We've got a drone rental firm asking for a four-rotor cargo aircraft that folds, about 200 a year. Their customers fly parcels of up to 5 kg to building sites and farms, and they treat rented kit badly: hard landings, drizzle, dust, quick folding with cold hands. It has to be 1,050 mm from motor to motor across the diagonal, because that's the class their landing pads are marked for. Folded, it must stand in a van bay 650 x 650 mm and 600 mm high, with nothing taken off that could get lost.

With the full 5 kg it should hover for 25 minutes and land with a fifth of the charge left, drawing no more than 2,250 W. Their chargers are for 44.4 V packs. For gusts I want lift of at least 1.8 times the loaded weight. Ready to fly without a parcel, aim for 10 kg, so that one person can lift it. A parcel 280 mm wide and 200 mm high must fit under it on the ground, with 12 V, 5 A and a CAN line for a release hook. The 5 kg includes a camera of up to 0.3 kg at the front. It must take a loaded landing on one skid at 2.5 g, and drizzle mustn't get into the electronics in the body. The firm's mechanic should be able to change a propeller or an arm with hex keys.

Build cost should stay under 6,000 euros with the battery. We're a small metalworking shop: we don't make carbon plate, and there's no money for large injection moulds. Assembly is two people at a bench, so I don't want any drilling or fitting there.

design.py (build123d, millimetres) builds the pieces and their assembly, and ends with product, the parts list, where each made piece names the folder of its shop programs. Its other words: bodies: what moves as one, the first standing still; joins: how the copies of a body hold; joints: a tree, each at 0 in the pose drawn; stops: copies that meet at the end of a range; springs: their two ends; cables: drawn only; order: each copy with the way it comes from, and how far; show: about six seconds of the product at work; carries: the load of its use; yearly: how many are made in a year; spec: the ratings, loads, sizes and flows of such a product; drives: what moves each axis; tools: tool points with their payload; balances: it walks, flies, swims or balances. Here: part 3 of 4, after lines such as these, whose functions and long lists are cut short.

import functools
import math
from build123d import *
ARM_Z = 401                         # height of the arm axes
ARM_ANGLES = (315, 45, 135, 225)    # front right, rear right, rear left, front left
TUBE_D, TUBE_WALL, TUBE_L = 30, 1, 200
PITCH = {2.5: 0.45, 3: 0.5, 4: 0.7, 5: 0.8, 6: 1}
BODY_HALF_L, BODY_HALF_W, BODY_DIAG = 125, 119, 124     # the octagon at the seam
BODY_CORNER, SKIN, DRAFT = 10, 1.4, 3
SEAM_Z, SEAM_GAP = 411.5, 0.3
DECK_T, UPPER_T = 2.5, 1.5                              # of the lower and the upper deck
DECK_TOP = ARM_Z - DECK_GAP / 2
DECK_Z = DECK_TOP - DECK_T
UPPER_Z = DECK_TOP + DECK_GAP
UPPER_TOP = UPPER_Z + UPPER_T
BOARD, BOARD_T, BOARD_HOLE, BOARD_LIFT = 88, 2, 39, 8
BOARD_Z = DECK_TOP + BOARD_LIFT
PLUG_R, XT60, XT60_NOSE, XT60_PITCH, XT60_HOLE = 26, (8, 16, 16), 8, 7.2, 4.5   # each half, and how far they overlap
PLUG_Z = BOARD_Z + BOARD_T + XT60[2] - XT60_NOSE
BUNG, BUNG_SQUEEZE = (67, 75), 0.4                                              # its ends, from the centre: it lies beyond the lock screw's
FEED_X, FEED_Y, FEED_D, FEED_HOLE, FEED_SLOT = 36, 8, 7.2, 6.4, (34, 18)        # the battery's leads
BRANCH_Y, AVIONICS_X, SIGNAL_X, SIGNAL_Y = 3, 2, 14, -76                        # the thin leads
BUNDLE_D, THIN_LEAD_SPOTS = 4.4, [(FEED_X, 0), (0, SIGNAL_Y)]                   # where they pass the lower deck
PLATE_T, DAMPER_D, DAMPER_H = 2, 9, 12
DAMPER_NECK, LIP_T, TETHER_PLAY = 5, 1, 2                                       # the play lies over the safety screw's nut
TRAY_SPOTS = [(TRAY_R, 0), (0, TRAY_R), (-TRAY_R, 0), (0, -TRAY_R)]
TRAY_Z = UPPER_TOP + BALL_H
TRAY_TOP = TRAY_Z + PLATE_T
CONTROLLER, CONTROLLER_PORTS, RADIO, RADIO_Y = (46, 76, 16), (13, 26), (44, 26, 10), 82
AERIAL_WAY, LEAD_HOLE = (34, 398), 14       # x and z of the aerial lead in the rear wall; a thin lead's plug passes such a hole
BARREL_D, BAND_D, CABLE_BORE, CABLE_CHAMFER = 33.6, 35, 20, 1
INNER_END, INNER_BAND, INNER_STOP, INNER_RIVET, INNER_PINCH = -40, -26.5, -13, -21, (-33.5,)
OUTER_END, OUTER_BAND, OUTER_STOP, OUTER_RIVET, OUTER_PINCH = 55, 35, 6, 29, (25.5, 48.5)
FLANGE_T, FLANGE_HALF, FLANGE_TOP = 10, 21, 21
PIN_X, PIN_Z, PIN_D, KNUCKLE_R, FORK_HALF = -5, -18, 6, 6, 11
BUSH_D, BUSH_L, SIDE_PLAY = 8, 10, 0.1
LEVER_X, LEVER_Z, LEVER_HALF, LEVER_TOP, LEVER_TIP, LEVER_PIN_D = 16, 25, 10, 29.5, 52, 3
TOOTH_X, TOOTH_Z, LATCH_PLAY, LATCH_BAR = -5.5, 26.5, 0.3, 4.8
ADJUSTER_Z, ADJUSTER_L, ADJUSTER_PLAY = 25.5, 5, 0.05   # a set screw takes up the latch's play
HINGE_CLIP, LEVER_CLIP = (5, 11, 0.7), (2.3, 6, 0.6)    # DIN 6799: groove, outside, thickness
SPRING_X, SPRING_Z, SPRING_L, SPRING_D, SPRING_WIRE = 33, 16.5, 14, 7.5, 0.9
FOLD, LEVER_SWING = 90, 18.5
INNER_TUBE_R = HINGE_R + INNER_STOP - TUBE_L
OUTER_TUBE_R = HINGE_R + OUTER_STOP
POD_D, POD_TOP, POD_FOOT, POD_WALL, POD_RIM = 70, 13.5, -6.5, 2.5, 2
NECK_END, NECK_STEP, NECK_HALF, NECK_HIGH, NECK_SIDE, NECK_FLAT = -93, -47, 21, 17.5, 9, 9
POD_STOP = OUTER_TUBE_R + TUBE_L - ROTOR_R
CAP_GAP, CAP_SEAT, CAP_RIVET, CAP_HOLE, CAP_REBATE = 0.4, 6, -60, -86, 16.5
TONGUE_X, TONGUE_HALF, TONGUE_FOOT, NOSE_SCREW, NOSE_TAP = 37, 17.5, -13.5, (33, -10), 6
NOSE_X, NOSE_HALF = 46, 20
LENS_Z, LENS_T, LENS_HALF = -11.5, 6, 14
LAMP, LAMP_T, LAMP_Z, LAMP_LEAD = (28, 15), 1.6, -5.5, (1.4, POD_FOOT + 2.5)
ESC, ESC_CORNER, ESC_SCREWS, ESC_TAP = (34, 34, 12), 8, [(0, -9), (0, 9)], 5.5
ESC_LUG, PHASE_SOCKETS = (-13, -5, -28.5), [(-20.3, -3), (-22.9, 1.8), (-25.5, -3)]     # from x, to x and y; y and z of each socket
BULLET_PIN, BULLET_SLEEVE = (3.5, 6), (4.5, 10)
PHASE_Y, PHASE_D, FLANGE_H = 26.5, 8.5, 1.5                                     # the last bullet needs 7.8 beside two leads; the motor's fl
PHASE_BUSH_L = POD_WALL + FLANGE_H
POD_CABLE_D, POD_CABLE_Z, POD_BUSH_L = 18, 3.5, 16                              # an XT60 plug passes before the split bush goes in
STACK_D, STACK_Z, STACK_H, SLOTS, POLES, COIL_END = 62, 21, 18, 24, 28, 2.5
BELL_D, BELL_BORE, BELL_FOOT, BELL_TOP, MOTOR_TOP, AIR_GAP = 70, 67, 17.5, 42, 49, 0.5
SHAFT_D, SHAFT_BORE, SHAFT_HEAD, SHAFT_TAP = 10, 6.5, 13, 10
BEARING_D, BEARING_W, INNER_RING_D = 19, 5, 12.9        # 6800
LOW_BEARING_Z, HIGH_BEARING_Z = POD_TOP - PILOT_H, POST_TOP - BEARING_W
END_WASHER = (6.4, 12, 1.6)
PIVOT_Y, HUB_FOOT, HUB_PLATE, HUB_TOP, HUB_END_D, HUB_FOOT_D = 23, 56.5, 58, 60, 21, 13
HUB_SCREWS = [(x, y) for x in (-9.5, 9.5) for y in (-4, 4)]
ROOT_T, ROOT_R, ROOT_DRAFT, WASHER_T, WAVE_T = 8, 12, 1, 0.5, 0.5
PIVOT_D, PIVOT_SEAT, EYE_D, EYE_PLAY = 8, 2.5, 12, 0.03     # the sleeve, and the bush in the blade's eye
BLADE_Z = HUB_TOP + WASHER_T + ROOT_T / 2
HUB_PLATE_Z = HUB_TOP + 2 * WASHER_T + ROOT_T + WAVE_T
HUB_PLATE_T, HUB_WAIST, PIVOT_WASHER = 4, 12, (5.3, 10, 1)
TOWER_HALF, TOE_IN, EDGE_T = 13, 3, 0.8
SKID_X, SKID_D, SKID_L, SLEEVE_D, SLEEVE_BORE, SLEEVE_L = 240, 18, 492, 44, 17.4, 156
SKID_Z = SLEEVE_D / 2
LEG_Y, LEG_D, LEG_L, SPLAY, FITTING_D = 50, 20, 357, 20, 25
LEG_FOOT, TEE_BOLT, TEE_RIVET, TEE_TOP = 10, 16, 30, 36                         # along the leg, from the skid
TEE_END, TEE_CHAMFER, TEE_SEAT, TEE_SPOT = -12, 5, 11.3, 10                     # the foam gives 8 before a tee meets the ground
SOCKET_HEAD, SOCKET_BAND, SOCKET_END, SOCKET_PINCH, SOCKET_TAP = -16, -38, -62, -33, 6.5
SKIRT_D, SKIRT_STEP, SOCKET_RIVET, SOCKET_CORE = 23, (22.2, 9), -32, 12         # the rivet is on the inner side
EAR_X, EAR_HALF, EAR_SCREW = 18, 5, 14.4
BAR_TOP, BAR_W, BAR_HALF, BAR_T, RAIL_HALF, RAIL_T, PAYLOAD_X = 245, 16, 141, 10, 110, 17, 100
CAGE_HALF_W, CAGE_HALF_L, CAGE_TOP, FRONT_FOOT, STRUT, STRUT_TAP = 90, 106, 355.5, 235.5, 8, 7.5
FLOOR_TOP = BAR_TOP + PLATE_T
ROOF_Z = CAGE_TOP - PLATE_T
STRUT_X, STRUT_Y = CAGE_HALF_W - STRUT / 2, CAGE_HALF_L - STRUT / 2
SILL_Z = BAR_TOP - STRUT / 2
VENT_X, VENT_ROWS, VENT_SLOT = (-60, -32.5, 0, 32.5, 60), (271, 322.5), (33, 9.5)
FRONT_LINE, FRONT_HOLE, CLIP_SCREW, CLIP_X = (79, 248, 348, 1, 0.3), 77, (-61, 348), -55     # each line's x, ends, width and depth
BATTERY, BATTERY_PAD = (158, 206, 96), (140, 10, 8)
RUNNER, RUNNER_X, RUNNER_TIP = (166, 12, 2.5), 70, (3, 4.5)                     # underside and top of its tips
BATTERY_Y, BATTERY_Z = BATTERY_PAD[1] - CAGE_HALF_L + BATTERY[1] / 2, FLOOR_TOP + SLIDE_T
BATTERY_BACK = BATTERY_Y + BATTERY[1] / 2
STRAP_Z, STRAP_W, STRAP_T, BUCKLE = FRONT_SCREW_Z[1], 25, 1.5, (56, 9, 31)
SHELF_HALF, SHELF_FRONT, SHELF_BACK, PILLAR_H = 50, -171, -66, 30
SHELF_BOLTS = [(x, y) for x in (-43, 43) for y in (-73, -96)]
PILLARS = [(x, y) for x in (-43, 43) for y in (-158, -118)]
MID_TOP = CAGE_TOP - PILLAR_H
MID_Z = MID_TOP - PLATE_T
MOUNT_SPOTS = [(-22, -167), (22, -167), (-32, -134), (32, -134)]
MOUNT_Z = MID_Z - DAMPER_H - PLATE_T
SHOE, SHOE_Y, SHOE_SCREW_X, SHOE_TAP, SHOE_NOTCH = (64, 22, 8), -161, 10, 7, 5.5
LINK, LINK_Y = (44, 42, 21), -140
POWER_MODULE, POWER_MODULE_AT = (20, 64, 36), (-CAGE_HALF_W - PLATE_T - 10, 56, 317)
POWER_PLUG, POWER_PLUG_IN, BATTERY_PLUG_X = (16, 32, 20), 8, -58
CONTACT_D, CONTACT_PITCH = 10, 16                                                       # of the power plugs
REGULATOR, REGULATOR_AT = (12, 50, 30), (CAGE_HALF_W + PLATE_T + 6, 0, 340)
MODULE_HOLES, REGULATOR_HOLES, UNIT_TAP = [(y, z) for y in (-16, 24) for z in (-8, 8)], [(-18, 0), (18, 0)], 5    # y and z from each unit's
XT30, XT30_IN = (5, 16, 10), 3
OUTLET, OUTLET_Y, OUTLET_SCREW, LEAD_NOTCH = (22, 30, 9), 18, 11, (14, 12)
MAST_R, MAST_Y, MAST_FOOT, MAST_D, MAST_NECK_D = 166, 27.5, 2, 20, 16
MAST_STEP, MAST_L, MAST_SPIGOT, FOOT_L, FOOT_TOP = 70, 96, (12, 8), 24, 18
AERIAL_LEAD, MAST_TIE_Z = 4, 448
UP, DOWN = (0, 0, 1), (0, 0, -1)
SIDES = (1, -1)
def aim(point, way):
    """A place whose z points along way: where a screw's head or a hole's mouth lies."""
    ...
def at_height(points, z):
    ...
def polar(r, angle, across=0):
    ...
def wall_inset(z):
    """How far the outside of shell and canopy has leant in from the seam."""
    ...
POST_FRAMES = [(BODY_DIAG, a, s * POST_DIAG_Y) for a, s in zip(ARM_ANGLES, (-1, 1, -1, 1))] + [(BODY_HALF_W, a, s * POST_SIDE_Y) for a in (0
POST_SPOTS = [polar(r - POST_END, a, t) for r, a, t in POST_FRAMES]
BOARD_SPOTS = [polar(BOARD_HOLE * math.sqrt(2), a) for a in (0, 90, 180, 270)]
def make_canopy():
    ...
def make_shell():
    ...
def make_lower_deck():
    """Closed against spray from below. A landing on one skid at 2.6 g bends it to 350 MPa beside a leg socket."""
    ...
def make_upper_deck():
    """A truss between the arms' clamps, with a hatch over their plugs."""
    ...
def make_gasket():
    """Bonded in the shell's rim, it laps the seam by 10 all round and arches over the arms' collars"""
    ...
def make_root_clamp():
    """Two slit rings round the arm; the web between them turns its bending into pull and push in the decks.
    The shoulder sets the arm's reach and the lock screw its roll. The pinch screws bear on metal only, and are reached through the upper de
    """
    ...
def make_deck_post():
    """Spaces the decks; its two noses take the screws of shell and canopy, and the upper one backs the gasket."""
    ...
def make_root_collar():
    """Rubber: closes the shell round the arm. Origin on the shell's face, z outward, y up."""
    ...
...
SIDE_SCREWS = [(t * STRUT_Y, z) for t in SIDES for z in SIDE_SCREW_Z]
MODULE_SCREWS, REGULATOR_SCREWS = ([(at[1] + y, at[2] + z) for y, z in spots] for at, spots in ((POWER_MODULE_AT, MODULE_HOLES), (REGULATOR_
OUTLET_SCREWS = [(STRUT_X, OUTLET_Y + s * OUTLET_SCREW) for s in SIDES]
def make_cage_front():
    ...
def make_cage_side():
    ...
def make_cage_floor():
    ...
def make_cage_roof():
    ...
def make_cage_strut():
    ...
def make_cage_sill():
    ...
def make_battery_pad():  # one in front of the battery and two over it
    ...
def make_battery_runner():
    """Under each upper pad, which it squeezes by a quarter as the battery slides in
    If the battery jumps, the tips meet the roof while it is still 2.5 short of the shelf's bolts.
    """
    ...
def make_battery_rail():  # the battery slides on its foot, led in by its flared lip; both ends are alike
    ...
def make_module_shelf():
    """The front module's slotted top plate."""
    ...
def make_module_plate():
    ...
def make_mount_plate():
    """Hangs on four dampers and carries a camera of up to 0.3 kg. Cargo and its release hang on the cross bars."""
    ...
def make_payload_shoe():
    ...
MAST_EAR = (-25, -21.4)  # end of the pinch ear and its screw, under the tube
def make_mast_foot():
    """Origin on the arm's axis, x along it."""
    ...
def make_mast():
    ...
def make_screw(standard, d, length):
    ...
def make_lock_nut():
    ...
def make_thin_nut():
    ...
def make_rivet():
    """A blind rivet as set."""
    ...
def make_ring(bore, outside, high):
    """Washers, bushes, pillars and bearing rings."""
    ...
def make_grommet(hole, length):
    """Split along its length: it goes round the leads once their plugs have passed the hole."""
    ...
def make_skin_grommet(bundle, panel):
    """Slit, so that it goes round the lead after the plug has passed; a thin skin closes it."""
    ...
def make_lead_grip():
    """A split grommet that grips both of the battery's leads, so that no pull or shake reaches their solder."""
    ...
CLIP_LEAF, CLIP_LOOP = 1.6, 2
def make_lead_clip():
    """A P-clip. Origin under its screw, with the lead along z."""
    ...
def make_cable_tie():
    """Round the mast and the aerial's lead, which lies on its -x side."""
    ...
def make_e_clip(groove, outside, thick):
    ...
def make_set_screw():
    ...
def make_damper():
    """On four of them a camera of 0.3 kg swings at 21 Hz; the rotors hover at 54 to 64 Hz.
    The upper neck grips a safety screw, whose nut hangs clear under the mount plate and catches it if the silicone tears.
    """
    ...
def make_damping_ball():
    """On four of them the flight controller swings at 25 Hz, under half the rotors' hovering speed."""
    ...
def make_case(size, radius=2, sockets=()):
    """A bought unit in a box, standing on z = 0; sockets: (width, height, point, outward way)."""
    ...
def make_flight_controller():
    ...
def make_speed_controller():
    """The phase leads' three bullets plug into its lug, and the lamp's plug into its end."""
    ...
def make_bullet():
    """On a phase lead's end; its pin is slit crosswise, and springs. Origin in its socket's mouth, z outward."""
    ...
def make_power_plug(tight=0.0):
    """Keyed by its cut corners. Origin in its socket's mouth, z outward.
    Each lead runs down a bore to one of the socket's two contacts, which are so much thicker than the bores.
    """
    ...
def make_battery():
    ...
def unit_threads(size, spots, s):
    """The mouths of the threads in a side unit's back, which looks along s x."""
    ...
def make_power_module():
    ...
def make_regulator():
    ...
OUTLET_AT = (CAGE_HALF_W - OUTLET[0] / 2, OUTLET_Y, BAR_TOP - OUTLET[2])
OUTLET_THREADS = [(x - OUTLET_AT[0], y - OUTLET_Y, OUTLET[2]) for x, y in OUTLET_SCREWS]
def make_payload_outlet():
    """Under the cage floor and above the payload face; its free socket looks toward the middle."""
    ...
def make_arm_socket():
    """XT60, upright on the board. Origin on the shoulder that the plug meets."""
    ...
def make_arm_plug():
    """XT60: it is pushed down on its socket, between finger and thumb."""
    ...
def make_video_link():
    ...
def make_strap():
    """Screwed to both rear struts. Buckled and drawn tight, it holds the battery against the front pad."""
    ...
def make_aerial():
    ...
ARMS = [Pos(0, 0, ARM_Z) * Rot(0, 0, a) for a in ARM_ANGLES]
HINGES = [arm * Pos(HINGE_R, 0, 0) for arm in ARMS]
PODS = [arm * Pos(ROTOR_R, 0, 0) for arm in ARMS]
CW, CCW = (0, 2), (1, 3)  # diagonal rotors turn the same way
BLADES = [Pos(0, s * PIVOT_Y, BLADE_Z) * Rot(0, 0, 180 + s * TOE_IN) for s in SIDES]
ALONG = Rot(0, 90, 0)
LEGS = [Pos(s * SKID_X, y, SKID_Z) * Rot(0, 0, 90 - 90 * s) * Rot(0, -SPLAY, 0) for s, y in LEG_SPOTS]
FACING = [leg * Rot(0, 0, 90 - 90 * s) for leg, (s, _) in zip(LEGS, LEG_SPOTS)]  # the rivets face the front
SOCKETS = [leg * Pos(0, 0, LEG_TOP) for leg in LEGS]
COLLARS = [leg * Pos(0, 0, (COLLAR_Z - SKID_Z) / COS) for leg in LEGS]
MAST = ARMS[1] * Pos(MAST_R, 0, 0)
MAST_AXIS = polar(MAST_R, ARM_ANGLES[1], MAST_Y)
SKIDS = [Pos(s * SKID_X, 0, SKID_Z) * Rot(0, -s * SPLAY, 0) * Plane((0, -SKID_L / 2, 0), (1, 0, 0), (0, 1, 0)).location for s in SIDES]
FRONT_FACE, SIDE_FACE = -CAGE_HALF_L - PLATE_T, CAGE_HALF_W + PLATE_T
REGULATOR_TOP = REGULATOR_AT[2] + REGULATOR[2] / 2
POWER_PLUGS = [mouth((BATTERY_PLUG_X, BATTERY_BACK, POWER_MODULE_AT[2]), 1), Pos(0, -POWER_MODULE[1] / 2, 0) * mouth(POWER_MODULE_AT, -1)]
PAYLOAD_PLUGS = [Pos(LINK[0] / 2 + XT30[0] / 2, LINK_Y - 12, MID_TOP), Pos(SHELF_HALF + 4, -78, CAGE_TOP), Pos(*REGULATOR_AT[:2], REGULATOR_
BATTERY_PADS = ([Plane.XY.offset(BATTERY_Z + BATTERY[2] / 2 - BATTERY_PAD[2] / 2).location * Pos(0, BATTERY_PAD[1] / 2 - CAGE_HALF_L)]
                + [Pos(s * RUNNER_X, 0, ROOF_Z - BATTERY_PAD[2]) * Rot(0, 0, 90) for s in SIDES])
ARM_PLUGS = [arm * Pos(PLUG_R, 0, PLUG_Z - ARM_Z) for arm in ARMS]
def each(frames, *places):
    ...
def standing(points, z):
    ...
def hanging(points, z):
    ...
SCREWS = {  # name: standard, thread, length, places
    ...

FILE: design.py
    "Nose screw": ("ISO7380", 2.5, 6, each(PODS, *[aim((NOSE_SCREW[0], s * NOSE_HALF, NOSE_SCREW[1]), (0, s, 0)) for s in SIDES])),
    "Motor screw": ("ISO4762", 4, 10, each(PODS, *hanging(MOTOR_SCREWS, POD_TOP - POD_WALL))),
    "Shaft screw": ("ISO7380", 6, 10, each(PODS, aim((0, 0, LOW_BEARING_Z - END_WASHER[2]), DOWN))),
    "Hub screw": ("ISO4762", 3, 16, each(PODS, *standing(HUB_SCREWS, HUB_PLATE))),
    "Blade screw": ("ISO7380", 5, 25, each(PODS, *standing(PIVOTS, HUB_PLATE_Z + HUB_PLATE_T + PIVOT_WASHER[2]))),  # 4 N m
    "Clamp screw": ("ISO4762", 3, 10, each(SOCKETS, aim((EAR_SCREW, -EAR_HALF, SOCKET_PINCH), (0, -1, 0))) + each(COLLARS, aim((EAR_SCREW, -EAR_HALF, 0), (0, -1, 0))) + [MAST * aim((0, -EAR_HALF, MAST_EAR[1]), (0, -1, 0))]),
    "Skid screw": ("ISO4762", 3, 28, each(LEGS, aim((TEE_SEAT, 0, 0), (1, 0, 0)))),
    "Tee bolt": ("ISO4762", 3, 28, each(LEGS, aim((TEE_SEAT, 0, TEE_BOLT), (1, 0, 0)))),
    "Bar bolt": ("ISO4762", 3, 16, hanging([(x, t * LEG_Y) for t in (-1, 1) for x in BAR_BOLTS], BAR_TOP - BAR_T)),
    "Sill bolt": ("ISO4762", 3, 16, hanging(STRUT_SPOTS[:2], BAR_TOP - STRUT)),
    "Front screw": ("ISO7380", 3, 8, [aim((x, FRONT_FACE, z), (0, -1, 0)) for x, z in FRONT_SCREWS]),
    "Side screw": ("ISO7380", 3, 8, [aim((s * SIDE_FACE, y, z), (s, 0, 0)) for s in SIDES for y, z in SIDE_SCREWS]),
    "Cage screw": ("ISO7380", 3, 8, hanging(STRUT_SPOTS[2:], BAR_TOP) + standing(STRUT_SPOTS, CAGE_TOP)),
    "Rail screw": ("ISO7380", 3, 10, standing(FLOOR_SCREWS + OUTLET_SCREWS, BATTERY_Z)),
    "Unit screw": ("ISO7380", 3, 6, [aim((s * CAGE_HALF_W, y, z), (-s, 0, 0)) for s, spots in zip(SIDES, (REGULATOR_SCREWS, MODULE_SCREWS)) for y, z in spots]),
    "Strap screw": ("flanged", 3, 8, [aim((s * STRUT_X, CAGE_HALF_L + STRAP_T, STRAP_Z), (0, 1, 0)) for s in SIDES]),
    "Clip screw": ("ISO7380", 3, 10, [aim((CLIP_SCREW[0], FRONT_FACE, CLIP_SCREW[1]), (0, -1, 0))]),
    "Shelf bolt": ("ISO7380", 3, 6, standing(SHELF_BOLTS, CAGE_TOP + PLATE_T)),
    "Shelf screw": ("ISO7380", 3, 8, standing(PILLARS, CAGE_TOP + PLATE_T) + hanging(PILLARS, MID_Z) + standing([(s * SHOE_SCREW_X, SHOE_Y) for s in SIDES], MOUNT_Z + PLATE_T)),
}
NUTS = (each(LEGS, *[aim((-TEE_SEAT, 0, z), (-1, 0, 0)) for z in (TEE_BOLT, 0)]) + hanging(MOUNT_SPOTS, MOUNT_Z - LIP_T - TETHER_PLAY)
        + [aim((CLIP_SCREW[0], CLIP_LEAF - CAGE_HALF_L, CLIP_SCREW[1]), (0, 1, 0))])
RIVETS = (each(HINGES, *[aim((x, s * BARREL_D / 2, 0), (0, s, 0)) for x in (INNER_RIVET, OUTER_RIVET) for s in SIDES])
          + each(PODS, Pos(CAP_RIVET, 0, NECK_HIGH)) + each(FACING, aim((0, -FITTING_D / 2, TEE_RIVET), (0, -1, 0)))
          + each(SOCKETS, aim((-FITTING_D / 2, 0, SOCKET_RIVET), (-1, 0, 0))))


def copies(shape, places):
    return [place * shape for place in places]


def screws(name):
    return copies(make_screw(*SCREWS[name][:3]), SCREWS[name][3])


if __name__ == "__main__":
    bearings = each(PODS, Pos(0, 0, LOW_BEARING_Z), Pos(0, 0, HIGH_BEARING_Z))
    pivots = each(PODS, *standing(PIVOTS, HUB_TOP))
    assembly = Compound(children=[
        Pos(0, 0, DECK_Z) * make_lower_deck(),  # Lower deck-1
        Pos(0, 0, UPPER_Z) * make_upper_deck(),  # Upper deck-1
        Pos(0, 0, SEAM_Z) * make_shell(),  # Shell-1
        Pos(0, 0, SEAM_Z) * make_canopy(),  # Canopy-1
        Pos(0, 0, SEAM_Z) * make_gasket(),  # Canopy gasket-1
        aim((AERIAL_WAY[0], BODY_HALF_L - wall_inset(AERIAL_WAY[1]) - SKIN / 2, AERIAL_WAY[1]), (0, 1, -math.tan(math.radians(DRAFT)))) * make_skin_grommet(AERIAL_LEAD, SKIN),  # Aerial grommet-1
        *copies(make_skin_grommet(BUNDLE_D, DECK_T), standing(THIN_LEAD_SPOTS, DECK_Z + DECK_T / 2)),  # Deck grommet
        Pos(-FEED_X, 0, DECK_Z) * make_lead_grip(),  # Lead grip-1
        *copies(make_deck_post(), [Pos(*spot, DECK_TOP) * Rot(0, 0, a) for spot, (_, a, _) in zip(POST_SPOTS, POST_FRAMES)]),  # Deck post
        *copies(make_root_clamp(), ARMS),  # Root clamp
        *copies(make_root_collar(), each(ARMS, Plane.YZ.offset(BODY_DIAG + 0.05).location)),  # Root collar
        *copies(make_tube_bung(), ARMS),  # Tube bung
        *copies(make_ring(3, 6, BOARD_LIFT), standing(BOARD_SPOTS, DECK_TOP)),  # Board pillar
        Pos(0, 0, BOARD_Z) * Rot(0, 0, 45) * make_power_board(),  # Power board-1
        *copies(make_arm_socket(), ARM_PLUGS),  # Arm socket
        *copies(make_arm_plug(), ARM_PLUGS),  # Arm plug
        *copies(make_damping_ball(), standing(TRAY_SPOTS, UPPER_TOP)),  # Damping ball
        *copies(make_damper(), standing(MOUNT_SPOTS, MOUNT_Z + PLATE_T)),  # Damper
        Pos(0, 0, TRAY_Z) * make_controller_tray(),  # Controller tray-1
        Pos(0, 0, TRAY_TOP) * make_flight_controller(),  # Flight controller-1
        Pos(0, RADIO_Y, UPPER_TOP) * make_case(RADIO),  # Radio receiver-1
        *copies(make_inner_tube(), each(ARMS, Pos(INNER_TUBE_R, 0, 0) * ALONG)),  # Inner tube
        *copies(make_outer_tube(), each(ARMS, Pos(OUTER_TUBE_R, 0, 0) * ALONG)),  # Outer tube
        *copies(make_inner_socket(), HINGES),  # Inner socket
        *copies(make_outer_socket(), HINGES),  # Outer socket
        *copies(make_hinge_pin(), each(HINGES, aim((PIN_X, FLANGE_HALF, PIN_Z), (0, 1, 0)))),  # Hinge pin
        *copies(make_e_clip(*HINGE_CLIP), each(HINGES, Plane((PIN_X, FLANGE_HALF - HINGE_GRIP, PIN_Z), UP, (0, -1, 0)).location)),  # Hinge clip
        *copies(make_ring(PIN_D + 0.04, BUSH_D, BUSH_L), each(HINGES, *[aim((PIN_X, s * (FORK_HALF - SIDE_PLAY - BUSH_L), PIN_Z), (0, s, 0)) for s in SIDES])),  # Hinge bush
        *copies(make_latch_lever(), HINGES),  # Latch lever
        *copies(make_set_screw(), each(HINGES, aim((TOOTH_X - ADJUSTER_PLAY - ADJUSTER_L, 0, ADJUSTER_Z), (-1, 0, 0)))),  # Latch adjuster
        *copies(make_lever_pin(), each(HINGES, aim((LEVER_X, LEVER_HALF, LEVER_Z), (0, 1, 0)))),  # Lever pin
        *copies(make_e_clip(*LEVER_CLIP), each(HINGES, Plane((LEVER_X, LEVER_HALF - LEVER_GRIP, LEVER_Z), (-1, 0, 0), (0, -1, 0)).location)),  # Lever clip
        *copies(make_latch_spring(), each(HINGES, Pos(SPRING_X, 0, SPRING_Z))),  # Latch spring
        *copies(make_pod(), PODS),  # Pod
        *copies(make_grommet(POD_CABLE_D, POD_BUSH_L), each(PODS, aim((POD_STOP, 0, POD_CABLE_Z), (-1, 0, 0)))),  # Pod grommet
        *copies(make_grommet(PHASE_D, PHASE_BUSH_L), each(PODS, aim((0, PHASE_Y, POD_TOP - POD_WALL), DOWN))),  # Phase grommet
        *copies(make_pod_cap(), PODS),  # Pod cap
        *copies(make_pod_cover(), PODS),  # Pod cover
        *copies(make_speed_controller(), each(PODS, Pos(0, 0, POD_FOOT))),  # Speed controller
        *copies(make_bullet(), each(PODS, *[aim((ESC_LUG[1], y, z), (1, 0, 0)) for y, z in PHASE_SOCKETS])),  # Phase bullet
        *copies(make_nose_cap(), PODS),  # Nose cap
        *copies(make_lens(), each(PODS, Pos(0, 0, LENS_Z))),  # Lamp lens
        *copies(make_lamp_board(), each(PODS, Plane.YZ.offset(TONGUE_X).location * Pos(0, LAMP_Z))),  # Lamp board
        *copies(make_motor_base(), PODS),  # Motor base
        *copies(make_stator_stack(), PODS),  # Stator stack
        *copies(make_stator_winding(), PODS),  # Stator winding
        *copies(make_magnet_ring(), PODS),  # Magnet ring
        *copies(make_bell_cap(), PODS),  # Bell cap
        *copies(make_motor_shaft(), PODS),  # Motor shaft
        *copies(make_ring(INNER_RING_D + 0.2, BEARING_D, BEARING_W), bearings),  # Bearing outer ring
        *copies(make_ring(SHAFT_D, INNER_RING_D, BEARING_W), bearings),  # Bearing inner ring
        *copies(make_bearing_spacer(), each(PODS, Pos(0, 0, LOW_BEARING_Z + BEARING_W))),  # Bearing spacer
        *copies(make_ring(*END_WASHER), each(PODS, Pos(0, 0, LOW_BEARING_Z - END_WASHER[2]))),  # Shaft washer
        *copies(make_hub(), PODS),  # Hub
        *copies(make_hub_plate(), each(PODS, Pos(0, 0, HUB_PLATE_Z))),  # Hub plate
        *copies(make_blade_cw(), each([PODS[k] for k in CW], *BLADES)),  # Blade CW
        *copies(make_blade_ccw(), each([PODS[k] for k in CCW], *BLADES)),  # Blade CCW
        *copies(make_blade_bush(), each(PODS, *BLADES)),  # Blade bush
        *copies(make_pivot_sleeve(), each(pivots, Pos(0, 0, -PIVOT_SEAT))),  # Pivot sleeve
        *copies(make_ring(PIVOT_D + 0.2, 20, WASHER_T), each(pivots, Pos(), Pos(0, 0, WASHER_T + ROOT_T))),  # Blade washer
        *copies(make_ring(PIVOT_D + 0.3, 14, WAVE_T), each(pivots, Pos(0, 0, 2 * WASHER_T + ROOT_T))),  # Wave washer
        *copies(make_ring(*PIVOT_WASHER), each(PODS, *standing(PIVOTS, HUB_PLATE_Z + HUB_PLATE_T))),  # Pivot washer
        *copies(make_leg_socket(), SOCKETS),  # Leg socket
        *copies(make_leg(), each(FACING, Pos(0, 0, LEG_FOOT))),  # Leg
        *copies(make_leg_collar(), COLLARS),  # Leg collar
        *copies(make_tee(), FACING),  # Skid tee
        *copies(make_skid(), SKIDS),  # Skid
        *copies(make_sleeve(), [aim((s * SKID_X, t * SKID_L / 2, SKID_Z), (0, -t, 0)) for s in SIDES for t in (-1, 1)]),  # Skid sleeve
        *copies(make_cross_bar(), [Pos(0, t * LEG_Y, BAR_TOP) for t in (-1, 1)]),  # Cross bar
        Pos(0, 0, BAR_TOP) * make_cage_floor(),  # Cage floor-1
        *copies(make_cage_strut(), standing(STRUT_SPOTS, FLOOR_TOP)),  # Cage strut
        Pos(0, -STRUT_Y, SILL_Z) * make_cage_sill(),  # Cage sill-1
        Plane.XZ.offset(CAGE_HALF_L).location * make_cage_front(),  # Cage front-1
        *copies(make_cage_side(), [Plane.YZ.offset(x).location for x in (CAGE_HALF_W, -SIDE_FACE)]),  # Cage side
        Pos(0, 0, ROOF_Z) * make_cage_roof(),  # Cage roof-1
        *copies(make_battery_rail(), [Pos(0, 0, FLOOR_TOP) * Rot(0, 0, a) for a in (0, 180)]),  # Battery rail
        *copies(make_battery_pad(), BATTERY_PADS),  # Battery pad
        *copies(make_battery_runner(), [Pos(s * RUNNER_X, 0, BATTERY_Z + BATTERY[2]) for s in SIDES]),  # Battery runner
        Pos(0, BATTERY_Y, BATTERY_Z) * make_battery(),  # Battery-1
        Pos(0, 0, STRAP_Z) * make_strap(),  # Battery strap-1
        Pos(POWER_MODULE_AT) * Pos(0, 0, -POWER_MODULE[2] / 2) * make_power_module(),  # Power module-1
        *copies(make_power_plug(), POWER_PLUGS),  # Power plug
        Pos(REGULATOR_AT) * Pos(0, 0, -REGULATOR[2] / 2) * make_regulator(),  # Payload regulator-1
        Pos(OUTLET_AT) * make_payload_outlet(),  # Payload outlet-1
        Pos(CLIP_SCREW[0], -CAGE_HALF_L, CLIP_SCREW[1]) * make_lead_clip(),  # Lead clip-1
        Pos(0, 0, CAGE_TOP) * make_module_shelf(),  # Module shelf-1
        *copies(make_ring(3, 6, PILLAR_H), standing(PILLARS, MID_TOP)),  # Module pillar
        Pos(0, 0, MID_Z) * make_module_plate(),  # Module plate-1
        Pos(0, LINK_Y, MID_TOP) * make_video_link(),  # Video link-1
        *copies(make_case(XT30, 1), PAYLOAD_PLUGS),  # Payload plug
        Pos(0, 0, MOUNT_Z) * make_mount_plate(),  # Mount plate-1
        Pos(0, SHOE_Y, MOUNT_Z) * make_payload_shoe(),  # Payload shoe-1
        MAST * make_mast_foot(),  # Mast foot-1
        Pos(*MAST_AXIS, MAST_TIE_Z) * make_cable_tie(),  # Cable tie-1
        MAST * Pos(0, MAST_Y, MAST_FOOT) * make_mast(),  # Mast-1
        MAST * Pos(0, MAST_Y, MAST_FOOT + MAST_L) * make_aerial(),  # Satellite receiver-1
        *copies(make_rivet(), RIVETS),  # Rivet
        *copies(make_lock_nut(), NUTS),  # Lock nut
        *copies(make_thin_nut(), hanging(SHELF_BOLTS, ROOF_Z)),  # Shelf nut
        *screws("Root bolt"),  # Root bolt
        *screws("Deck bolt"),  # Deck bolt
        *screws("Root pinch screw"),  # Root pinch screw
        *screws("Root lock screw"),  # Root lock screw
        *screws("Post screw"),  # Post screw
        *screws("Shell screw"),  # Shell screw
        *screws("Socket screw"),  # Socket screw
        *screws("Board screw"),  # Board screw
        *screws("Damper screw"),  # Damper screw
        *screws("Pinch screw"),  # Pinch screw
        *screws("Lever stop screw"),  # Lever stop screw
        *screws("Cap screw"),  # Cap screw
        *screws("Cover screw"),  # Cover screw
        *screws("Controller screw"),  # Controller screw
        *screws("Nose screw"),  # Nose screw
        *screws("Motor screw"),  # Motor screw
        *screws("Shaft screw"),  # Shaft screw
        *screws("Hub screw"),  # Hub screw
        *screws("Blade screw"),  # Blade screw
        *screws("Clamp screw"),  # Clamp screw
        *screws("Skid screw"),  # Skid screw
        *screws("Tee bolt"),  # Tee bolt
        *screws("Bar bolt"),  # Bar bolt
        *screws("Sill bolt"),  # Sill bolt
        *screws("Front screw"),  # Front screw
        *screws("Side screw"),  # Side screw
        *screws("Cage screw"),  # Cage screw
        *screws("Rail screw"),  # Rail screw
        *screws("Unit screw"),  # Unit screw
        *screws("Strap screw"),  # Strap screw
        *screws("Clip screw"),  # Clip screw
        *screws("Shelf bolt"),  # Shelf bolt
        *screws("Shelf screw"),  # Shelf screw
    ])


# ---- The product

def named(piece, *numbers):
    return [f"{piece}-{n}" for n in numbers]


def run(piece, first, count):
    return named(piece, *range(first, first + count))


def of(k, piece, count=1):
    """The copies of a piece that belong to arm or leg k."""
    return run(piece, k * count + 1, count)


def one(k, piece):
    return f"{piece}-{k + 1}"


def blade_name(k, i):
    return f"Blade {'CW' if k in CW else 'CCW'}-{k // 2 * 2 + i + 1}"


def point(frame, *p):
    return [round(v, 3) for v in (frame * Pos(*p)).position]


def way(frame, *v):
    return [round(c, 5) for c in (frame * Pos(*v)).position - frame.position]


def put(names, toward=None, travel=30, frame=Pos()):
    step = {"put": [names] if isinstance(names, str) else names}
    return step | {"from": way(frame, *toward), "travel": travel} if toward else step


OUT, IN, LEFT, RIGHT = (1, 0, 0), (-1, 0, 0), (0, 1, 0), (0, -1, 0)
FRONT, REAR = RIGHT, LEFT
ANODISED, CARBON, PLASTIC = "black anodised", "#232426 plastic", "black plastic"
MOTOR = "frameless outrunner motor 6218, 24 slots, 28 poles, 150 KV, 48 V 60 A"

MADE = {  # material: finish, pieces
    "aluminium 6061-T6": (ANODISED, ["Root clamp", "Deck post", "Pod", "Pod cap", "Pod cover", "Motor base", "Bell cap", "Bearing spacer", "Hub", "Hub plate",
                                     "Leg socket", "Leg collar", "Skid tee", "Cross bar", "Cage strut", "Cage sill", "Payload shoe", "Mast foot", "Mast"]),
    "aluminium 7075-T6": (ANODISED, ["Lower deck", "Upper deck", "Inner socket", "Outer socket", "Latch lever", "Module shelf"]),
    "phenolic laminate": (CARBON, ["Controller tray", "Cage floor", "Cage front", "Cage side", "Cage roof", "Module plate", "Mount plate"]),
    "ASA": ("#38393c plastic", ["Canopy", "Shell"]),
    "PA6-GF30": ("#404144 plastic", ["Blade CW", "Blade CCW"]),
    "PA12": (PLASTIC, ["Nose cap", "Battery rail", "Battery runner"]),
    "acrylic": ("#e8eaee plastic", ["Lamp lens"]),
    "alloy steel 42CrMo4": ("nickel", ["Hinge pin", "Lever pin", "Pivot sleeve"]),
    "brass C360": ("brass", ["Blade bush"]),
    "stainless steel 303": ("stainless steel", ["Motor shaft"]),
    "stainless steel 304": ("blackened steel", ["Latch spring"]),
    "rubber EPDM": ("black rubber", ["Root collar", "Tube bung", "Canopy gasket"]),
    "foam": ("#3a3a3c rubber", ["Skid sleeve", "Battery pad"]),
    "FR4": ("green", ["Power board", "Lamp board"]),
}


def female(d, start, end):
    return {"male": False, "d": d, "pitch": PITCH[d], "from": [0, 0, start], "to": [0, 0, end]}


def inserts(mouths, inward, depth):
    """The M3 threads of a bought unit."""
    return [{"male": False, "d": 3, "pitch": PITCH[3], "from": list(p), "to": [a + depth * b for a, b in zip(p, inward)]} for p in mouths]


def carbon_tube(d, length, grams, drilled):
    return {"bought": f"roll-wrapped carbon fibre tube, ground, {d} x {d - 2 * TUBE_WALL} x {length}, jig-drilled for {drilled}",
            "material": "carbon fibre composite", "finish": CARBON, "grams": grams}


def screw_entry(standard, d, length):
    if standard != "flanged":
        return {"bought": f"{standard} M{d}x{length}", "finish": "stainless steel"}
    return {"bought": f"flanged button head socket screw M{d} x {length}, flange 6.9, stainless A2", "material": "stainless steel", "finish": "stainless steel",
            "grams": round(0.3 + 0.05 * length, 2), "threads": [{"male": True, "d": d, "pitch": PITCH[d], "from": [0, 0, 0], "to": [0, 0, -length]}]}


def skin_grommet(panel, grams):
    return {"bought": f"split rubber grommet for a {LEAD_HOLE} mm hole, {panel} mm panel, with skin", "material": "rubber EPDM", "finish": "black rubber", "grams": grams}


def pillar(length):
    return {"bought": f"aluminium round spacer M3 x {length}, threaded, outside 6", "material": "aluminium", "finish": "aluminium", "threads": [female(3, 0, length)]}


BOUGHT = {
    "Stator stack": {"bought": MOTOR, "material": "laminated silicon steel", "finish": "steel", "grams": 128},
    "Stator winding": {"bought": MOTOR, "material": "copper", "finish": "copper", "grams": 78},
    "Magnet ring": {"bought": MOTOR, "material": "steel ring with neodymium magnets", "finish": "#2c2d30 paint", "grams": 102},
    "Inner tube": carbon_tube(TUBE_D, TUBE_L, 28, "a lock screw and two rivets"),
    "Outer tube": carbon_tube(TUBE_D, TUBE_L, 28, "three rivets"),
    "Leg": carbon_tube(LEG_D, LEG_L, 33, "a bolt and two rivets"),
    "Skid": carbon_tube(SKID_D, SKID_L, 41, "two bolts"),
    "Bearing outer ring": {"bought": "BEARING 6800"},
    "Bearing inner ring": {"bought": "BEARING 6800"},
    "Shaft washer": {"bought": "ISO7089 M6"},
    "Lever clip": {"bought": "DIN6799 2.3"},
    "Hinge clip": {"bought": "DIN6799 5"},
    "Latch adjuster": {"bought": f"ISO4026 M3x{ADJUSTER_L}", "finish": "blackened steel"},
    "Hinge bush": {"bought": "wrapped composite bush 6 x 8 x 10", "material": "mild steel strip with sintered bronze and PTFE lining", "finish": "tin-plated steel", "grams": 1.65},
    "Pivot washer": {"bought": "ISO7089 M5", "finish": "stainless steel"},
    "Blade washer": {"bought": "nylon washer 8.2 x 20 x 0.5", "material": "PA6", "finish": PLASTIC, "grams": 0.15},
    "Wave washer": {"bought": "wave spring 8.3 x 14, free height 1.6, 40 N at 0.5", "material": "stainless spring steel", "finish": "stainless steel", "grams": 0.24},
    "Pod grommet": {"bought": f"split nylon cable bush for a hole of {POD_CABLE_D}, {POD_BUSH_L} long", "material": "PA6", "finish": PLASTIC, "grams": 0.9},
    "Phase grommet": {"bought": f"split nylon cable bush for a hole of {PHASE_D}, {PHASE_BUSH_L} long", "material": "PA6", "finish": PLASTIC, "grams": 0.15},
    "Aerial grommet": skin_grommet(SKIN, 0.7),
    "Deck grommet": skin_grommet(DECK_T, 0.7),
    "Lead grip": {"bought": f"split rubber cable grip for two leads of {FEED_D}, slot {FEED_SLOT[0]} x {FEED_SLOT[1]}", "material": "rubber EPDM", "finish": "black rubber", "grams": 3.8},
    "Lead clip": {"bought": "nylon P-clip 2 mm, 7 wide, M3, black", "material": "PA6", "finish": PLASTIC, "grams": 0.2},
    "Cable tie": {"bought": "cable tie 2.5 x 100, nylon, 80 N", "material": "PA6", "finish": PLASTIC, "grams": 0.3, "flexible": True},
    "Rivet": {"bought": "blind rivet 3.2 x 6, dome, aluminium, grip 1.5 to 3.5", "material": "aluminium AlMg3.5", "finish": "aluminium", "grams": 0.34, "set": True},
    "Lock nut": {"bought": "ISO10511 M3"},
    "Shelf nut": {"bought": "ISO4035 M3"},
    "Board pillar": pillar(BOARD_LIFT),
    "Module pillar": pillar(PILLAR_H),
    "Damper": {"bought": "hollow silicone gimbal damper 9 x 12, push-in, for holes of 5, bored for an M3 safety screw, 1.5 N/mm", "material": "silicone", "finish": "black rubber", "grams": 0.5},
    "Damping ball": {"bought": "hollow silicone damping ball 12 x 12, push-in, for holes of 6, 0.5 N/mm", "material": "silicone", "finish": "#4a7fc0 rubber", "grams": 0.6},
    "Speed controller": {"bought": "potted brushless speed controller, sensorless, 12-14S 80 A, current limit set to 58 A, PWM and CAN, lamp output", "finish": PLASTIC, "grams": 42,
                         "threads": inserts(at_height(ESC_SCREWS, 0), UP, ESC_TAP)},
    "Phase bullet": {"bought": "gold-plated bullet plug 3.5 mm with slit spring pin and sleeve, 60 A", "material": "brass", "finish": "brass", "grams": 0.7},
    "Power plug": {"bought": "anti-spark plug with 10 mm contacts, keyed, 250 A, with rubber seals round its nose and its leads", "finish": PLASTIC, "grams": 33},
    "Payload outlet": {"bought": "XT30 (2+2) socket in a housing, keyed, 15 A and CAN", "finish": PLASTIC, "grams": 7, "threads": inserts(OUTLET_THREADS, DOWN, UNIT_TAP + 2)},
    "Arm socket": {"bought": "XT60 upright board socket, keyed, 60 A", "finish": "#e0b020 plastic", "grams": 3.5},
    "Arm plug": {"bought": "XT60 cable plug, keyed, 60 A", "finish": "#e0b020 plastic", "grams": 3.5},
    "Payload plug": {"bought": "XT30 plug and socket, keyed, 15 A", "finish": "#e0b020 plastic", "grams": 2},
    "Flight controller": {"bought": "flight controller with gyroscopes, accelerometers and barometer, 5 V 2.5 W", "finish": "#55585e paint", "grams": 60},
    "Radio receiver": {"bought": "radio control receiver 2.4 GHz, 5 V 1 W", "finish": PLASTIC, "grams": 14},
    "Satellite receiver": {"bought": "GNSS receiver with compass, CAN, 5 V 0.5 W", "finish": "#303134 plastic", "grams": 48},
    "Video link": {"bought": "video and data link air unit, 12 V 6 W", "finish": "#8a8f99 paint", "grams": 55},
    "Power module": {"bought": "power module with 250 A socket, current sensor and 250 A slow fuse, 60 V", "finish": PLASTIC, "grams": 80,
                     "threads": inserts(unit_threads(POWER_MODULE, MODULE_HOLES, 1), IN, UNIT_TAP)},
    "Payload regulator": {"bought": "step-down regulator module 60 V to 12 V 8 A", "finish": PLASTIC, "grams": 30, "threads": inserts(unit_threads(REGULATOR, REGULATOR_HOLES, -1), OUT, UNIT_TAP)},
    "Battery": {"bought": "semi-solid lithium battery pack 12S 44.4 V 27 Ah, 10 C peak, with 250 A socket, protection board, thermistor and handle", "finish": "#18191b plastic", "grams": 4500},
    "Battery strap": {"bought": "webbing strap 25 mm with side-release buckle and eyelets", "material": "fabric", "finish": "black fabric", "grams": 14, "flexible": True},
}
PIECES = {name: {"folder": name.lower().replace(" ", "_"), "material": material, "finish": finish} for material, (finish, names) in MADE.items() for name in names}
PIECES["Bearing spacer"]["finish"] = "aluminium"  # shut in between the bearings, and left as turned
# Every screw without a lock nut, the latch adjusters too, is set with medium thread lock.
# The shell screws are bought with a nylon locking patch instead and go in dry: liquid thread lock cracks ASA.
PIECES |= BOUGHT | {name: screw_entry(*row[:3]) for name, row in SCREWS.items()}

SIDE_NAMES = ("front right", "rear right", "rear left", "front left")
FOLDS, LATCHES, ROTORS = ([f"{what} {side}" for side in SIDE_NAMES] for what in ("fold", "latch", "rotor"))
BLADE_JOINTS = [[f"blade {i} {side}" for i in "AB"] for side in SIDE_NAMES]
SPREAD = 90 + TOE_IN
ROTOR_RPM = 5600  # 150 KV on 44.4 V, under the propeller's load: 86 N a rotor, 2.1 times the loaded weight
SLACK = [(-170, 9), (-135, -9), (-100, 9), (-60, -4), (75, -4), (110, 9), (145, -9)]  # the leads snake in the tubes: folding draws out 24 mm
PHASE_LOOP, PHASE_LAYERS = 23.3, (-1.8, 4.4, 1.3)  # the radius and the heights at which the phase leads pass the speed controller
PHASE_WAYS = [(-0.9, PHASE_Y + 1.55), (1.8, PHASE_Y), (-0.9, PHASE_Y - 1.55)]
bodies, joins, joints, stops, springs, drives, cables, arm_groups, propellers = {"frame": []}, [], [], [], [], [], [], [], []


def lead(d, colour, *points):
    """A cable through (body, frame, point, heading), given in that frame."""
    cables.append({"d": d, "finish": f"{colour} rubber", "through": [[body, point(frame, *p), way(frame, *v)] for body, frame, p, v in points]})


for k, side in enumerate(SIDE_NAMES):
    root, hinge, pod, arm, lever, rotor = ARMS[k], HINGES[k], PODS[k], f"arm {side}", f"lever {side}", f"bell {side}"
    pinches, rivets, washers, eyes = of(k, "Pinch screw", 3), of(k, "Rivet", 4), of(k, "Blade washer", 4), of(k, "Blade bush", 2)
    outer_rings, inner_rings, bushes, cap_rivet = of(k, "Bearing outer ring", 2), of(k, "Bearing inner ring", 2), of(k, "Hinge bush", 2), f"Rivet-{17 + k}"
    bullets = of(k, "Phase bullet", 3)
    bodies[arm] = ([one(k, p) for p in ("Outer socket", "Outer tube", "Lever pin", "Lever clip", "Lever stop screw", "Latch spring", "Pod", "Pod grommet", "Phase grommet", "Pod cap", "Pod cover",
                                        "Speed controller", "Nose cap", "Lamp lens", "Lamp board", "Motor base", "Stator stack", "Stator winding")]
                   + bushes + pinches[1:] + rivets[2:] + [cap_rivet] + outer_rings + of(k, "Cap screw", 4) + of(k, "Cover screw", 4) + of(k, "Motor screw", 4) + of(k, "Nose screw", 2)
                   + of(k, "Controller screw", 2) + bullets)
    bodies[lever] = [one(k, "Latch lever"), one(k, "Latch adjuster")]
    bodies[rotor] = ([one(k, p) for p in ("Magnet ring", "Bell cap", "Motor shaft", "Bearing spacer", "Shaft washer", "Shaft screw", "Hub", "Hub plate")]
                     + inner_rings + washers + of(k, "Hub screw", 4) + of(k, "Blade screw", 2) + of(k, "Pivot sleeve", 2) + of(k, "Pivot washer", 2) + of(k, "Wave washer", 2))
    joins += [[one(k, a), one(k, b), how] for a, b, how in (
        ("Inner tube", "Inner socket", "clamp"), ("Outer tube", "Outer socket", "clamp"), ("Outer tube", "Pod", "clamp"), ("Outer tube", "Pod cap", "clamp"),
        ("Inner tube", "Root clamp", "clamp"), ("Pod grommet", "Pod", "press"), ("Phase grommet", "Pod", "press"), ("Root collar", "Inner tube", "press"), ("Tube bung", "Inner tube", "press"),
        ("Stator stack", "Motor base", "glue"), ("Magnet ring", "Bell cap", "glue"),
        ("Motor shaft", "Bell cap", "press"), ("Lamp board", "Pod cover", "glue"), ("Lamp lens", "Nose cap", "glue"))]
    joins += [[bush, one(k, "Outer socket"), "press"] for bush in bushes]
    # The outer rings' light press is backed by retaining compound, which holds when the motor is hot
    joins += [[ring, one(k, "Motor base"), "press"] for ring in outer_rings]
    joins += [[one(k, "Arm socket"), "Power board-1", "solder"], [one(k, "Arm plug"), one(k, "Arm socket"), "press"]]
    joins += [[bullet, one(k, "Speed controller"), "press"] for bullet in bullets]
    joints += [
        {"name": FOLDS[k], "type": "hinge", "on": "frame", "moves": arm, "at": point(hinge, PIN_X, 0, PIN_Z), "axis": way(hinge, *LEFT), "range": [0, FOLD],
         "after": {LATCHES[k]: LEVER_SWING}, "holds_by": [one(k, "Latch lever"), one(k, "Inner socket")]},  # the lever bears through its adjuster
        {"name": LATCHES[k], "type": "hinge", "on": arm, "moves": lever, "at": point(hinge, LEVER_X, 0, LEVER_Z), "axis": way(hinge, *LEFT), "range": [0, LEVER_SWING],
         "holds_by": "hand"},  # a thumb holds it open; its spring shuts it
        {"name": ROTORS[k], "type": "hinge", "on": arm, "moves": rotor, "at": point(pod, 0, 0, MOTOR_TOP), "axis": DOWN if k in CW else UP}]
    stops += [{"joint": FOLDS[k], "at": at, "between": [one(k, "Outer socket"), one(k, "Inner socket")]} for at in (0, FOLD)]
    stops += [{"joint": LATCHES[k], "at": at, "between": [one(k, "Latch lever"), one(k, p)]} for at, p in ((0, "Outer socket"), (LEVER_SWING, "Lever stop screw"))]
    springs.append({"copy": one(k, "Latch spring"), "from": [arm, point(hinge, SPRING_X, 0, SPRING_Z)], "to": [lever, point(hinge, SPRING_X, 0, SPRING_Z + SPRING_L)]})
    drives.append({"joint": ROTORS[k], "by": [one(k, "Stator stack"), one(k, "Magnet ring")], "rated": 1.5, "peak": 3.7, "speed": ROTOR_RPM * 6, "brake": False})
    for i, s in enumerate(SIDES):
        bodies[BLADE_JOINTS[k][i]] = [blade_name(k, i), eyes[i]]
        joins.append([blade_name(k, i), eyes[i], "overmould"])
        joints.append({"name": BLADE_JOINTS[k][i], "type": "hinge", "on": rotor, "moves": BLADE_JOINTS[k][i], "at": point(pod, 0, s * PIVOT_Y, BLADE_Z), "axis": [0, 0, -s],
                       "range": [0, 2 * SPREAD], "holds_by": [washers[2 * i + 1], blade_name(k, i)]})
        stops += [{"joint": BLADE_JOINTS[k][i], "at": at, "between": [blade_name(k, i), one(k, "Hub")]} for at in (0, 2 * SPREAD)]

    arm_groups += [
        {"group": f"bell {k}", "steps": [put(one(k, "Bell cap")), put(one(k, "Motor shaft"), UP, 45), put(one(k, "Magnet ring"), DOWN, 40)]},
        {"group": f"motor {k}", "steps": [
            put(one(k, "Motor base")), put([outer_rings[0], inner_rings[0]], DOWN), put(one(k, "Bearing spacer"), UP), put([outer_rings[1], inner_rings[1]], UP),
            put([one(k, "Stator stack"), one(k, "Stator winding")], UP), put(f"@bell {k}", UP, 45), put(one(k, "Shaft washer"), DOWN), put(one(k, "Shaft screw"), DOWN)]},
        {"group": f"cover {k}", "steps": [
            put(one(k, "Pod cover")), put(one(k, "Lamp board"), OUT, 20, pod), put(one(k, "Speed controller"), UP), put(of(k, "Controller screw", 2), DOWN), put(bullets, OUT, 10, pod)]},
        {"group": f"nose {k}", "steps": [put(one(k, "Nose cap")), put(one(k, "Lamp lens"), OUT, 20, pod)]},
        {"group": f"pod {k}", "steps": [
            put(one(k, "Pod")), put(f"@motor {k}", UP), put(of(k, "Motor screw", 4), DOWN, 35), put(one(k, "Phase grommet"), DOWN),
            put(f"@cover {k}", DOWN), put(of(k, "Cover screw", 4), DOWN), put(one(k, "Pod grommet"), IN, 70, pod),
            put(f"@nose {k}", OUT, 30, pod), *[put(screw, v, 20, pod) for screw, v in zip(of(k, "Nose screw", 2), (LEFT, RIGHT))]]},
        {"group": f"arm {k}", "steps": [
            put(one(k, "Outer socket")), *[put(bush, v, 20, hinge) for bush, v in zip(bushes, (LEFT, RIGHT))],
            put(one(k, "Inner socket"), IN, 30, hinge), put(one(k, "Hinge pin"), LEFT, 50, hinge), put(one(k, "Hinge clip"), DOWN, 20),
            put(one(k, "Latch spring"), UP), put(one(k, "Latch lever"), UP),
            put(one(k, "Lever pin"), LEFT, 30, hinge), put(one(k, "Lever clip"), OUT, 50, hinge), put(one(k, "Lever stop screw"), RIGHT, 20, hinge), put(one(k, "Latch adjuster"), IN, 20, hinge),
            put(one(k, "Inner tube"), IN, 40, hinge), put(one(k, "Outer tube"), OUT, 60, hinge), put(pinches, LEFT, 30, hinge),
            put(rivets[0::2], LEFT, 20, hinge), put(rivets[1::2], RIGHT, 20, hinge),
            put(f"@pod {k}", OUT, 60, pod), put(one(k, "Pod cap"), UP), put(of(k, "Cap screw", 4), UP), put(cap_rivet, UP),
            *([put("Mast foot-1", IN, 130, root), put("Clamp screw-9", RIGHT, 30, root)] if k == 1 else []), put(one(k, "Root collar"), IN, 90, root),
            put(one(k, "Tube bung"), IN, 40, root)]}]
    propellers += [  # each is built and balanced on the bench, and goes on as one
        *[{"group": f"blade {k} {i}", "steps": [put(eyes[i]), put(blade_name(k, i), UP)]} for i in (0, 1)],  # in the mould
        {"group": f"propeller {k}", "steps": [
            put(one(k, "Hub")), put(of(k, "Pivot sleeve", 2), UP), put(washers[0::2], UP), *[put(f"@blade {k} {i}", UP, 40) for i in (k % 2, 1 - k % 2)],
            put(washers[1::2], UP), put(of(k, "Wave washer", 2), UP), put(one(k, "Hub plate"), UP), put(of(k, "Pivot washer", 2), UP), put(of(k, "Blade screw", 2), UP)]},
        put(f"@propeller {k}", UP), put(of(k, "Hub screw", 4), UP, 40)]

    plug_top, esc_end, bend = PLUG_Z + XT60[2] - ARM_Z, ESC[0] / 2, 10.5
    s, t = (math.copysign(1, v) for v in polar(1, ARM_ANGLES[k]))
    port = (s * CONTROLLER[0] / 2, t * CONTROLLER_PORTS[1], TRAY_TOP + CONTROLLER[2] / 2)
    for d, colour, y, z in ((3.4, "red", 2, -2), (3.4, "black", -2, -2), (3, "grey", 0, 1.6)):
        pin, top = (math.copysign(XT60_PITCH / 2, y), plug_top) if y else (0, plug_top + 2)
        start = [("frame", root, (PLUG_R, pin, top), UP), ("frame", root, (PLUG_R + bend, pin, top + bend), OUT)] if y else [("frame", Pos(), port, (s, 0.4 * t, 0))]
        start += [("frame", root, (PLUG_R + 2 * bend, pin, top), DOWN), ("frame", root, (PLUG_R + 3 * bend, pin, top - bend), OUT)]
        start.append(("frame", root, (BUNG[1] + 1, pin, top - bend), OUT))  # straight through the bung
        slack = [(arm if x > 0 else "frame", hinge, (x, y, z + rise), OUT) for x, rise in SLACK]
        lead(d, colour, *start, *slack, (arm, pod, (POD_STOP - 10, y, z), OUT), (arm, pod, (-esc_end, y, z), OUT))
    # The phase leads lie half round the speed controller: 80 long, they are plugged in with the cover off.
    for colour, (socket_y, socket_z), z, (x, y) in zip(("blue", "orange", "yellow"), PHASE_SOCKETS, PHASE_LAYERS, PHASE_WAYS):
        lead(3, colour, (arm, pod, (ESC_LUG[1] + BULLET_SLEEVE[1], socket_y, socket_z), OUT),
             *[(arm, pod, (*polar(PHASE_LOOP, a), z + dip), (*polar(1, a + 90), 0)) for a, dip in ((-30, 0), (0, 0), (52, -2.8))],
             (arm, pod, (x, y, POD_TOP - POD_WALL), UP), (arm, pod, (x, y, STACK_Z - COIL_END - 0.5), UP))
    for colour, y in (("red", LAMP_LEAD[0]), ("black", -LAMP_LEAD[0])):  # plugged in on the cover, which carries both their ends
        lead(1.2, colour, (arm, pod, (esc_end, y, LAMP_LEAD[1]), OUT), (arm, pod, ((esc_end + TONGUE_X) / 2, 2.5 * y, LAMP_LEAD[1] - 0.8), OUT), (arm, pod, (TONGUE_X, y, LAMP_LEAD[1]), OUT))

leg_groups, skid_bolts = [], []
for k, leg in enumerate(LEGS):
    joins += [[one(k, "Leg"), one(k, p), "clamp"] for p in ("Leg socket", "Leg collar")]
    joins.append([one(k, "Skid sleeve"), one(k // 2, "Skid"), "press"])
    leg_groups += [
        {"group": f"leg {k}", "steps": [
            put(one(k, "Leg")), put(one(k, "Skid tee"), DOWN, 40, leg), put(one(k, "Tee bolt"), OUT, 40, leg), put(of(k, "Lock nut", 2)[0], IN, 20, leg),
            put(f"Rivet-{21 + k}", FRONT), put(one(k, "Leg collar"), UP, 150, leg), put(f"Clamp screw-{5 + k}", RIGHT, 20, leg)]},
        put(f"@leg {k}", DOWN, 60, leg), put(one(k, "Clamp screw"), RIGHT, 20, leg), put(f"Rivet-{25 + k}", IN, 20, leg)]
    skid_bolts += [put(one(k, "Skid screw"), OUT, 40, leg), put(of(k, "Lock nut", 2)[1], IN, 20, leg)]

# The mast is bonded at both ends, and the gasket in the shell. The other joins here, of foam and light units, are double-sided tape
joins += [[a, b, "glue"] for a, b in (
    ("Canopy gasket-1", "Shell-1"), ("Flight controller-1", "Controller tray-1"), ("Radio receiver-1", "Upper deck-1"), ("Video link-1", "Module plate-1"),
    ("Payload plug-1", "Module plate-1"), ("Payload plug-2", "Cage roof-1"), ("Battery pad-1", "Cage front-1"), ("Battery pad-2", "Cage roof-1"), ("Battery pad-3", "Cage roof-1"),
    ("Battery runner-1", "Battery pad-2"), ("Battery runner-2", "Battery pad-3"), ("Mast-1", "Mast foot-1"), ("Satellite receiver-1", "Mast-1"))]
joins += [["Mast foot-1", "Inner tube-2", "clamp"], ["Cable tie-1", "Mast-1", "tie"], ["Aerial grommet-1", "Shell-1", "snap"]]
joins += [[grommet, "Lower deck-1", "snap"] for grommet in ("Lead grip-1", *run("Deck grommet", 1, 2))]
joins += [[damper, plate, "snap"] for damper in run("Damper", 1, 4) for plate in ("Module plate-1", "Mount plate-1")]
joins += [[one(k, "Damper screw"), one(k, "Damper"), "press"] for k in range(4)]
joins += [[ball, plate, "snap"] for ball in run("Damping ball", 1, 4) for plate in ("Upper deck-1", "Controller tray-1")]
joins += [[plug, socket, "press"] for plug, socket in (("Power plug-1", "Battery-1"), ("Power plug-2", "Power module-1"), ("Payload plug-3", "Payload regulator-1"))]  # held by their contacts' grip


def frame_lead(d, colour, *points):
    lead(d, colour, *[("frame", Pos(), p, v) for p, v in points])


(power_x, power_y, power_z), payload_x, (mast_x, mast_y) = POWER_MODULE_AT, REGULATOR_AT[0], MAST_AXIS
port_z, over_roof, channel_x, gap_y = TRAY_TOP + CONTROLLER[2] / 2, CAGE_TOP + 4.5, CAGE_HALF_W - 4, CLIP_LOOP - CAGE_HALF_L
battery_plug_y, module_plug_y = BATTERY_BACK + POWER_PLUG[2], power_y - POWER_MODULE[1] / 2 - POWER_PLUG[2]
for colour, s in (("red", 1), ("black", -1)):
    z = power_z + s * CONTACT_PITCH / 2
    frame_lead(FEED_D, colour, ((BATTERY_PLUG_X, BATTERY_BACK, z), REAR), ((BATTERY_PLUG_X, battery_plug_y, z), REAR), (((power_x + BATTERY_PLUG_X) / 2, battery_plug_y + 22, z), IN),
               ((power_x, battery_plug_y, z), FRONT), ((power_x, power_y + POWER_MODULE[1] / 2, z), FRONT))
    y, crest = s * FEED_Y, CAGE_TOP + 14
    frame_lead(FEED_D, "black", ((power_x, power_y - POWER_MODULE[1] / 2, z), FRONT), ((power_x, module_plug_y, z), FRONT), ((power_x - 23, module_plug_y - 23, z), IN),
               ((power_x - 50 + 3 * s, module_plug_y - 19 + 3 * s, (z + crest) / 2), (0, 0.35 + 0.25 * s, 1)), ((power_x - 22, y - 6, crest), (1, 0.25, 0)),
               ((-FEED_X - 22, y, CAGE_TOP + 3.7), OUT), ((-FEED_X, y, DECK_Z + 0.7), UP), ((-FEED_X, y, BOARD_Z), UP))
    frame_lead(2, colour, ((FEED_X, s * BRANCH_Y, BOARD_Z), DOWN), ((FEED_X, s * 1.1, DECK_TOP - 1), DOWN), ((FEED_X, s * 1.1, DECK_Z - 4), DOWN), ((FEED_X + 16, s * 2.5, over_roof), OUT),
               ((payload_x - XT30[0] / 2, s * 2.5, over_roof - 1), OUT))
    frame_lead(2, "yellow" if s > 0 else "red", ((payload_x + 2 * s, -20, REGULATOR_TOP), UP), ((payload_x - 6, -36, CAGE_TOP + 9 + 3 * s), (-0.6, -1, 0)),
               ((78, -62, CAGE_TOP + 5 + 2 * s), (-1, -0.5, 0)), ((SHELF_HALF + 6.5, -78 + 3 * s, CAGE_TOP + 5), IN))
    frame_lead(1.6, colour, ((SHELF_HALF + 4 + s, -86, CAGE_TOP + 7), FRONT), ((VENT_X[-1] - 2 + s, gap_y + 3, ROOF_Z), DOWN), ((VENT_X[-1] + s, gap_y + 3, MID_TOP + 14), DOWN),
               ((VENT_X[-1] + s, FRONT_FACE, MID_TOP + 7), FRONT), ((38, -140 - 2 * s, MID_TOP + 6), (-1, -0.6, 0)), ((LINK[0] / 2 + XT30[0], LINK_Y - 12 - 3 * s, MID_TOP + 5), IN))
    y = OUTLET_Y - 1.1 + 1.1 * s
    frame_lead(2, colour, ((payload_x + 1, y, REGULATOR_TOP), UP), ((SIDE_FACE, y, over_roof + 2), IN), ((channel_x, y, CAGE_TOP), DOWN), ((channel_x, y, BAR_TOP), DOWN))
    frame_lead(1.2, colour, ((AVIONICS_X * s, 0, BOARD_Z + BOARD_T), UP), ((20, s, UPPER_Z - 4), (1, 0, 0.4)), ((37, CONTROLLER_PORTS[0] + 1.5 + s, TRAY_Z), UP),
               ((CONTROLLER[0] / 2, CONTROLLER_PORTS[0] + s, port_z), IN))


def to_controller(x):
    """A signal lead's way: one of three in the lower deck's grommet, up through the upper deck, and into the flight controller's front."""
    u, v = polar(BUNDLE_D / 2 - 1, 90 - 120 * x / SIGNAL_X)
    return [((u, SIGNAL_Y + v, DECK_Z - 2), UP), ((u, SIGNAL_Y + v, UPPER_TOP + 4), UP), ((x, SIGNAL_Y + 22, port_z), REAR), ((x, -CONTROLLER[1] / 2, port_z), REAR)]


frame_lead(2, "red", ((-LINK[0] / 2, -156, MID_TOP + 17), IN), ((-32, -156, MID_TOP + 10), DOWN), ((-36, -144, MID_TOP + 5), REAR), ((VENT_X[0], FRONT_FACE - 3, MID_TOP + 5), REAR),
           ((CLIP_X, gap_y, CLIP_SCREW[1] - 4), UP), ((CLIP_X, gap_y, CAGE_TOP), UP), ((-38, -90, CAGE_TOP + 11), (1, 0.5, 0)), *to_controller(-SIGNAL_X))
frame_lead(2, "grey", ((power_x, power_y - 22, power_z + POWER_MODULE[2] / 2), UP), ((-84, 26, CAGE_TOP + 10), (1, -0.6, 0)), ((-66, -6, CAGE_TOP + 12), (0.3, -1, 0)),
           ((-18, -62, CAGE_TOP + 9), (1, -0.8, 0)), *to_controller(0))
frame_lead(2, "grey", ((channel_x, OUTLET_Y + 2.2, BAR_TOP), UP), ((channel_x, OUTLET_Y + 2.2, CAGE_TOP), UP), ((72, 8, CAGE_TOP + 12), (-0.5, -1, 0)),
           ((32, -60, CAGE_TOP + 9), (-1, -1, 0)), *to_controller(SIGNAL_X))
frame_lead(2, "grey", ((-10, RADIO_Y - RADIO[1] / 2, UPPER_TOP + 5), FRONT), ((-10, CONTROLLER[1] / 2, port_z), FRONT))
beside = mast_x - (MAST_D + AERIAL_LEAD) / 2
frame_lead(AERIAL_LEAD, "black", ((beside + 1, mast_y, ARM_Z + MAST_FOOT + MAST_L + 4.5), DOWN), ((beside - 0.5, mast_y, MAST_TIE_Z + 28), DOWN), ((beside, mast_y, MAST_TIE_Z + 4), DOWN),
           ((beside, mast_y, MAST_TIE_Z - 2), DOWN), ((beside - 14, mast_y + 5, ARM_Z + 8), (-1, 0.3, -1)), ((AERIAL_WAY[0] + 15, BODY_HALF_L + 19, AERIAL_WAY[1]), IN),
           ((AERIAL_WAY[0], BODY_HALF_L + 3, AERIAL_WAY[1]), FRONT), ((AERIAL_WAY[0], BODY_HALF_L - 8, AERIAL_WAY[1]), FRONT),
           ((AERIAL_WAY[0], RADIO_Y + 10, UPPER_Z), (0, -0.5, 1)), ((24, 64, port_z), (-0.6, -1, 0)), ((10, CONTROLLER[1] / 2, port_z), FRONT))

# The board's leads are soldered on the bench. The motor's bullets pass the pod's bare hole one by one, and the speed controller's XT60 plug its bare cable way;
# the split bushes follow them. Each arm's leads are then drawn through its tubes, in a braided sleeve that ends short of the bung; leads have no steps of their own
# Nothing is drilled at assembly. Each arm is pinched and riveted on a flat fixture, with a pin in its lock hole and its hinge pin and motor face level:
# the lock screw then stands the rotor's axis upright within 0.2 degrees. The arms lie on trestles until the upper deck is on.
# They are plugged in from above while the frame is open; later their plugs are reached through the upper deck's hatch, with the tray unbuttoned.
order = [
    put("Shell-1"), put("Aerial grommet-1", REAR, 20), put("Lower deck-1", UP, 40), put(["Lead grip-1", *run("Deck grommet", 1, 2)], DOWN, 20),
    put(run("Leg socket", 1, 4), DOWN), put(run("Socket screw", 1, 16), UP, 40),
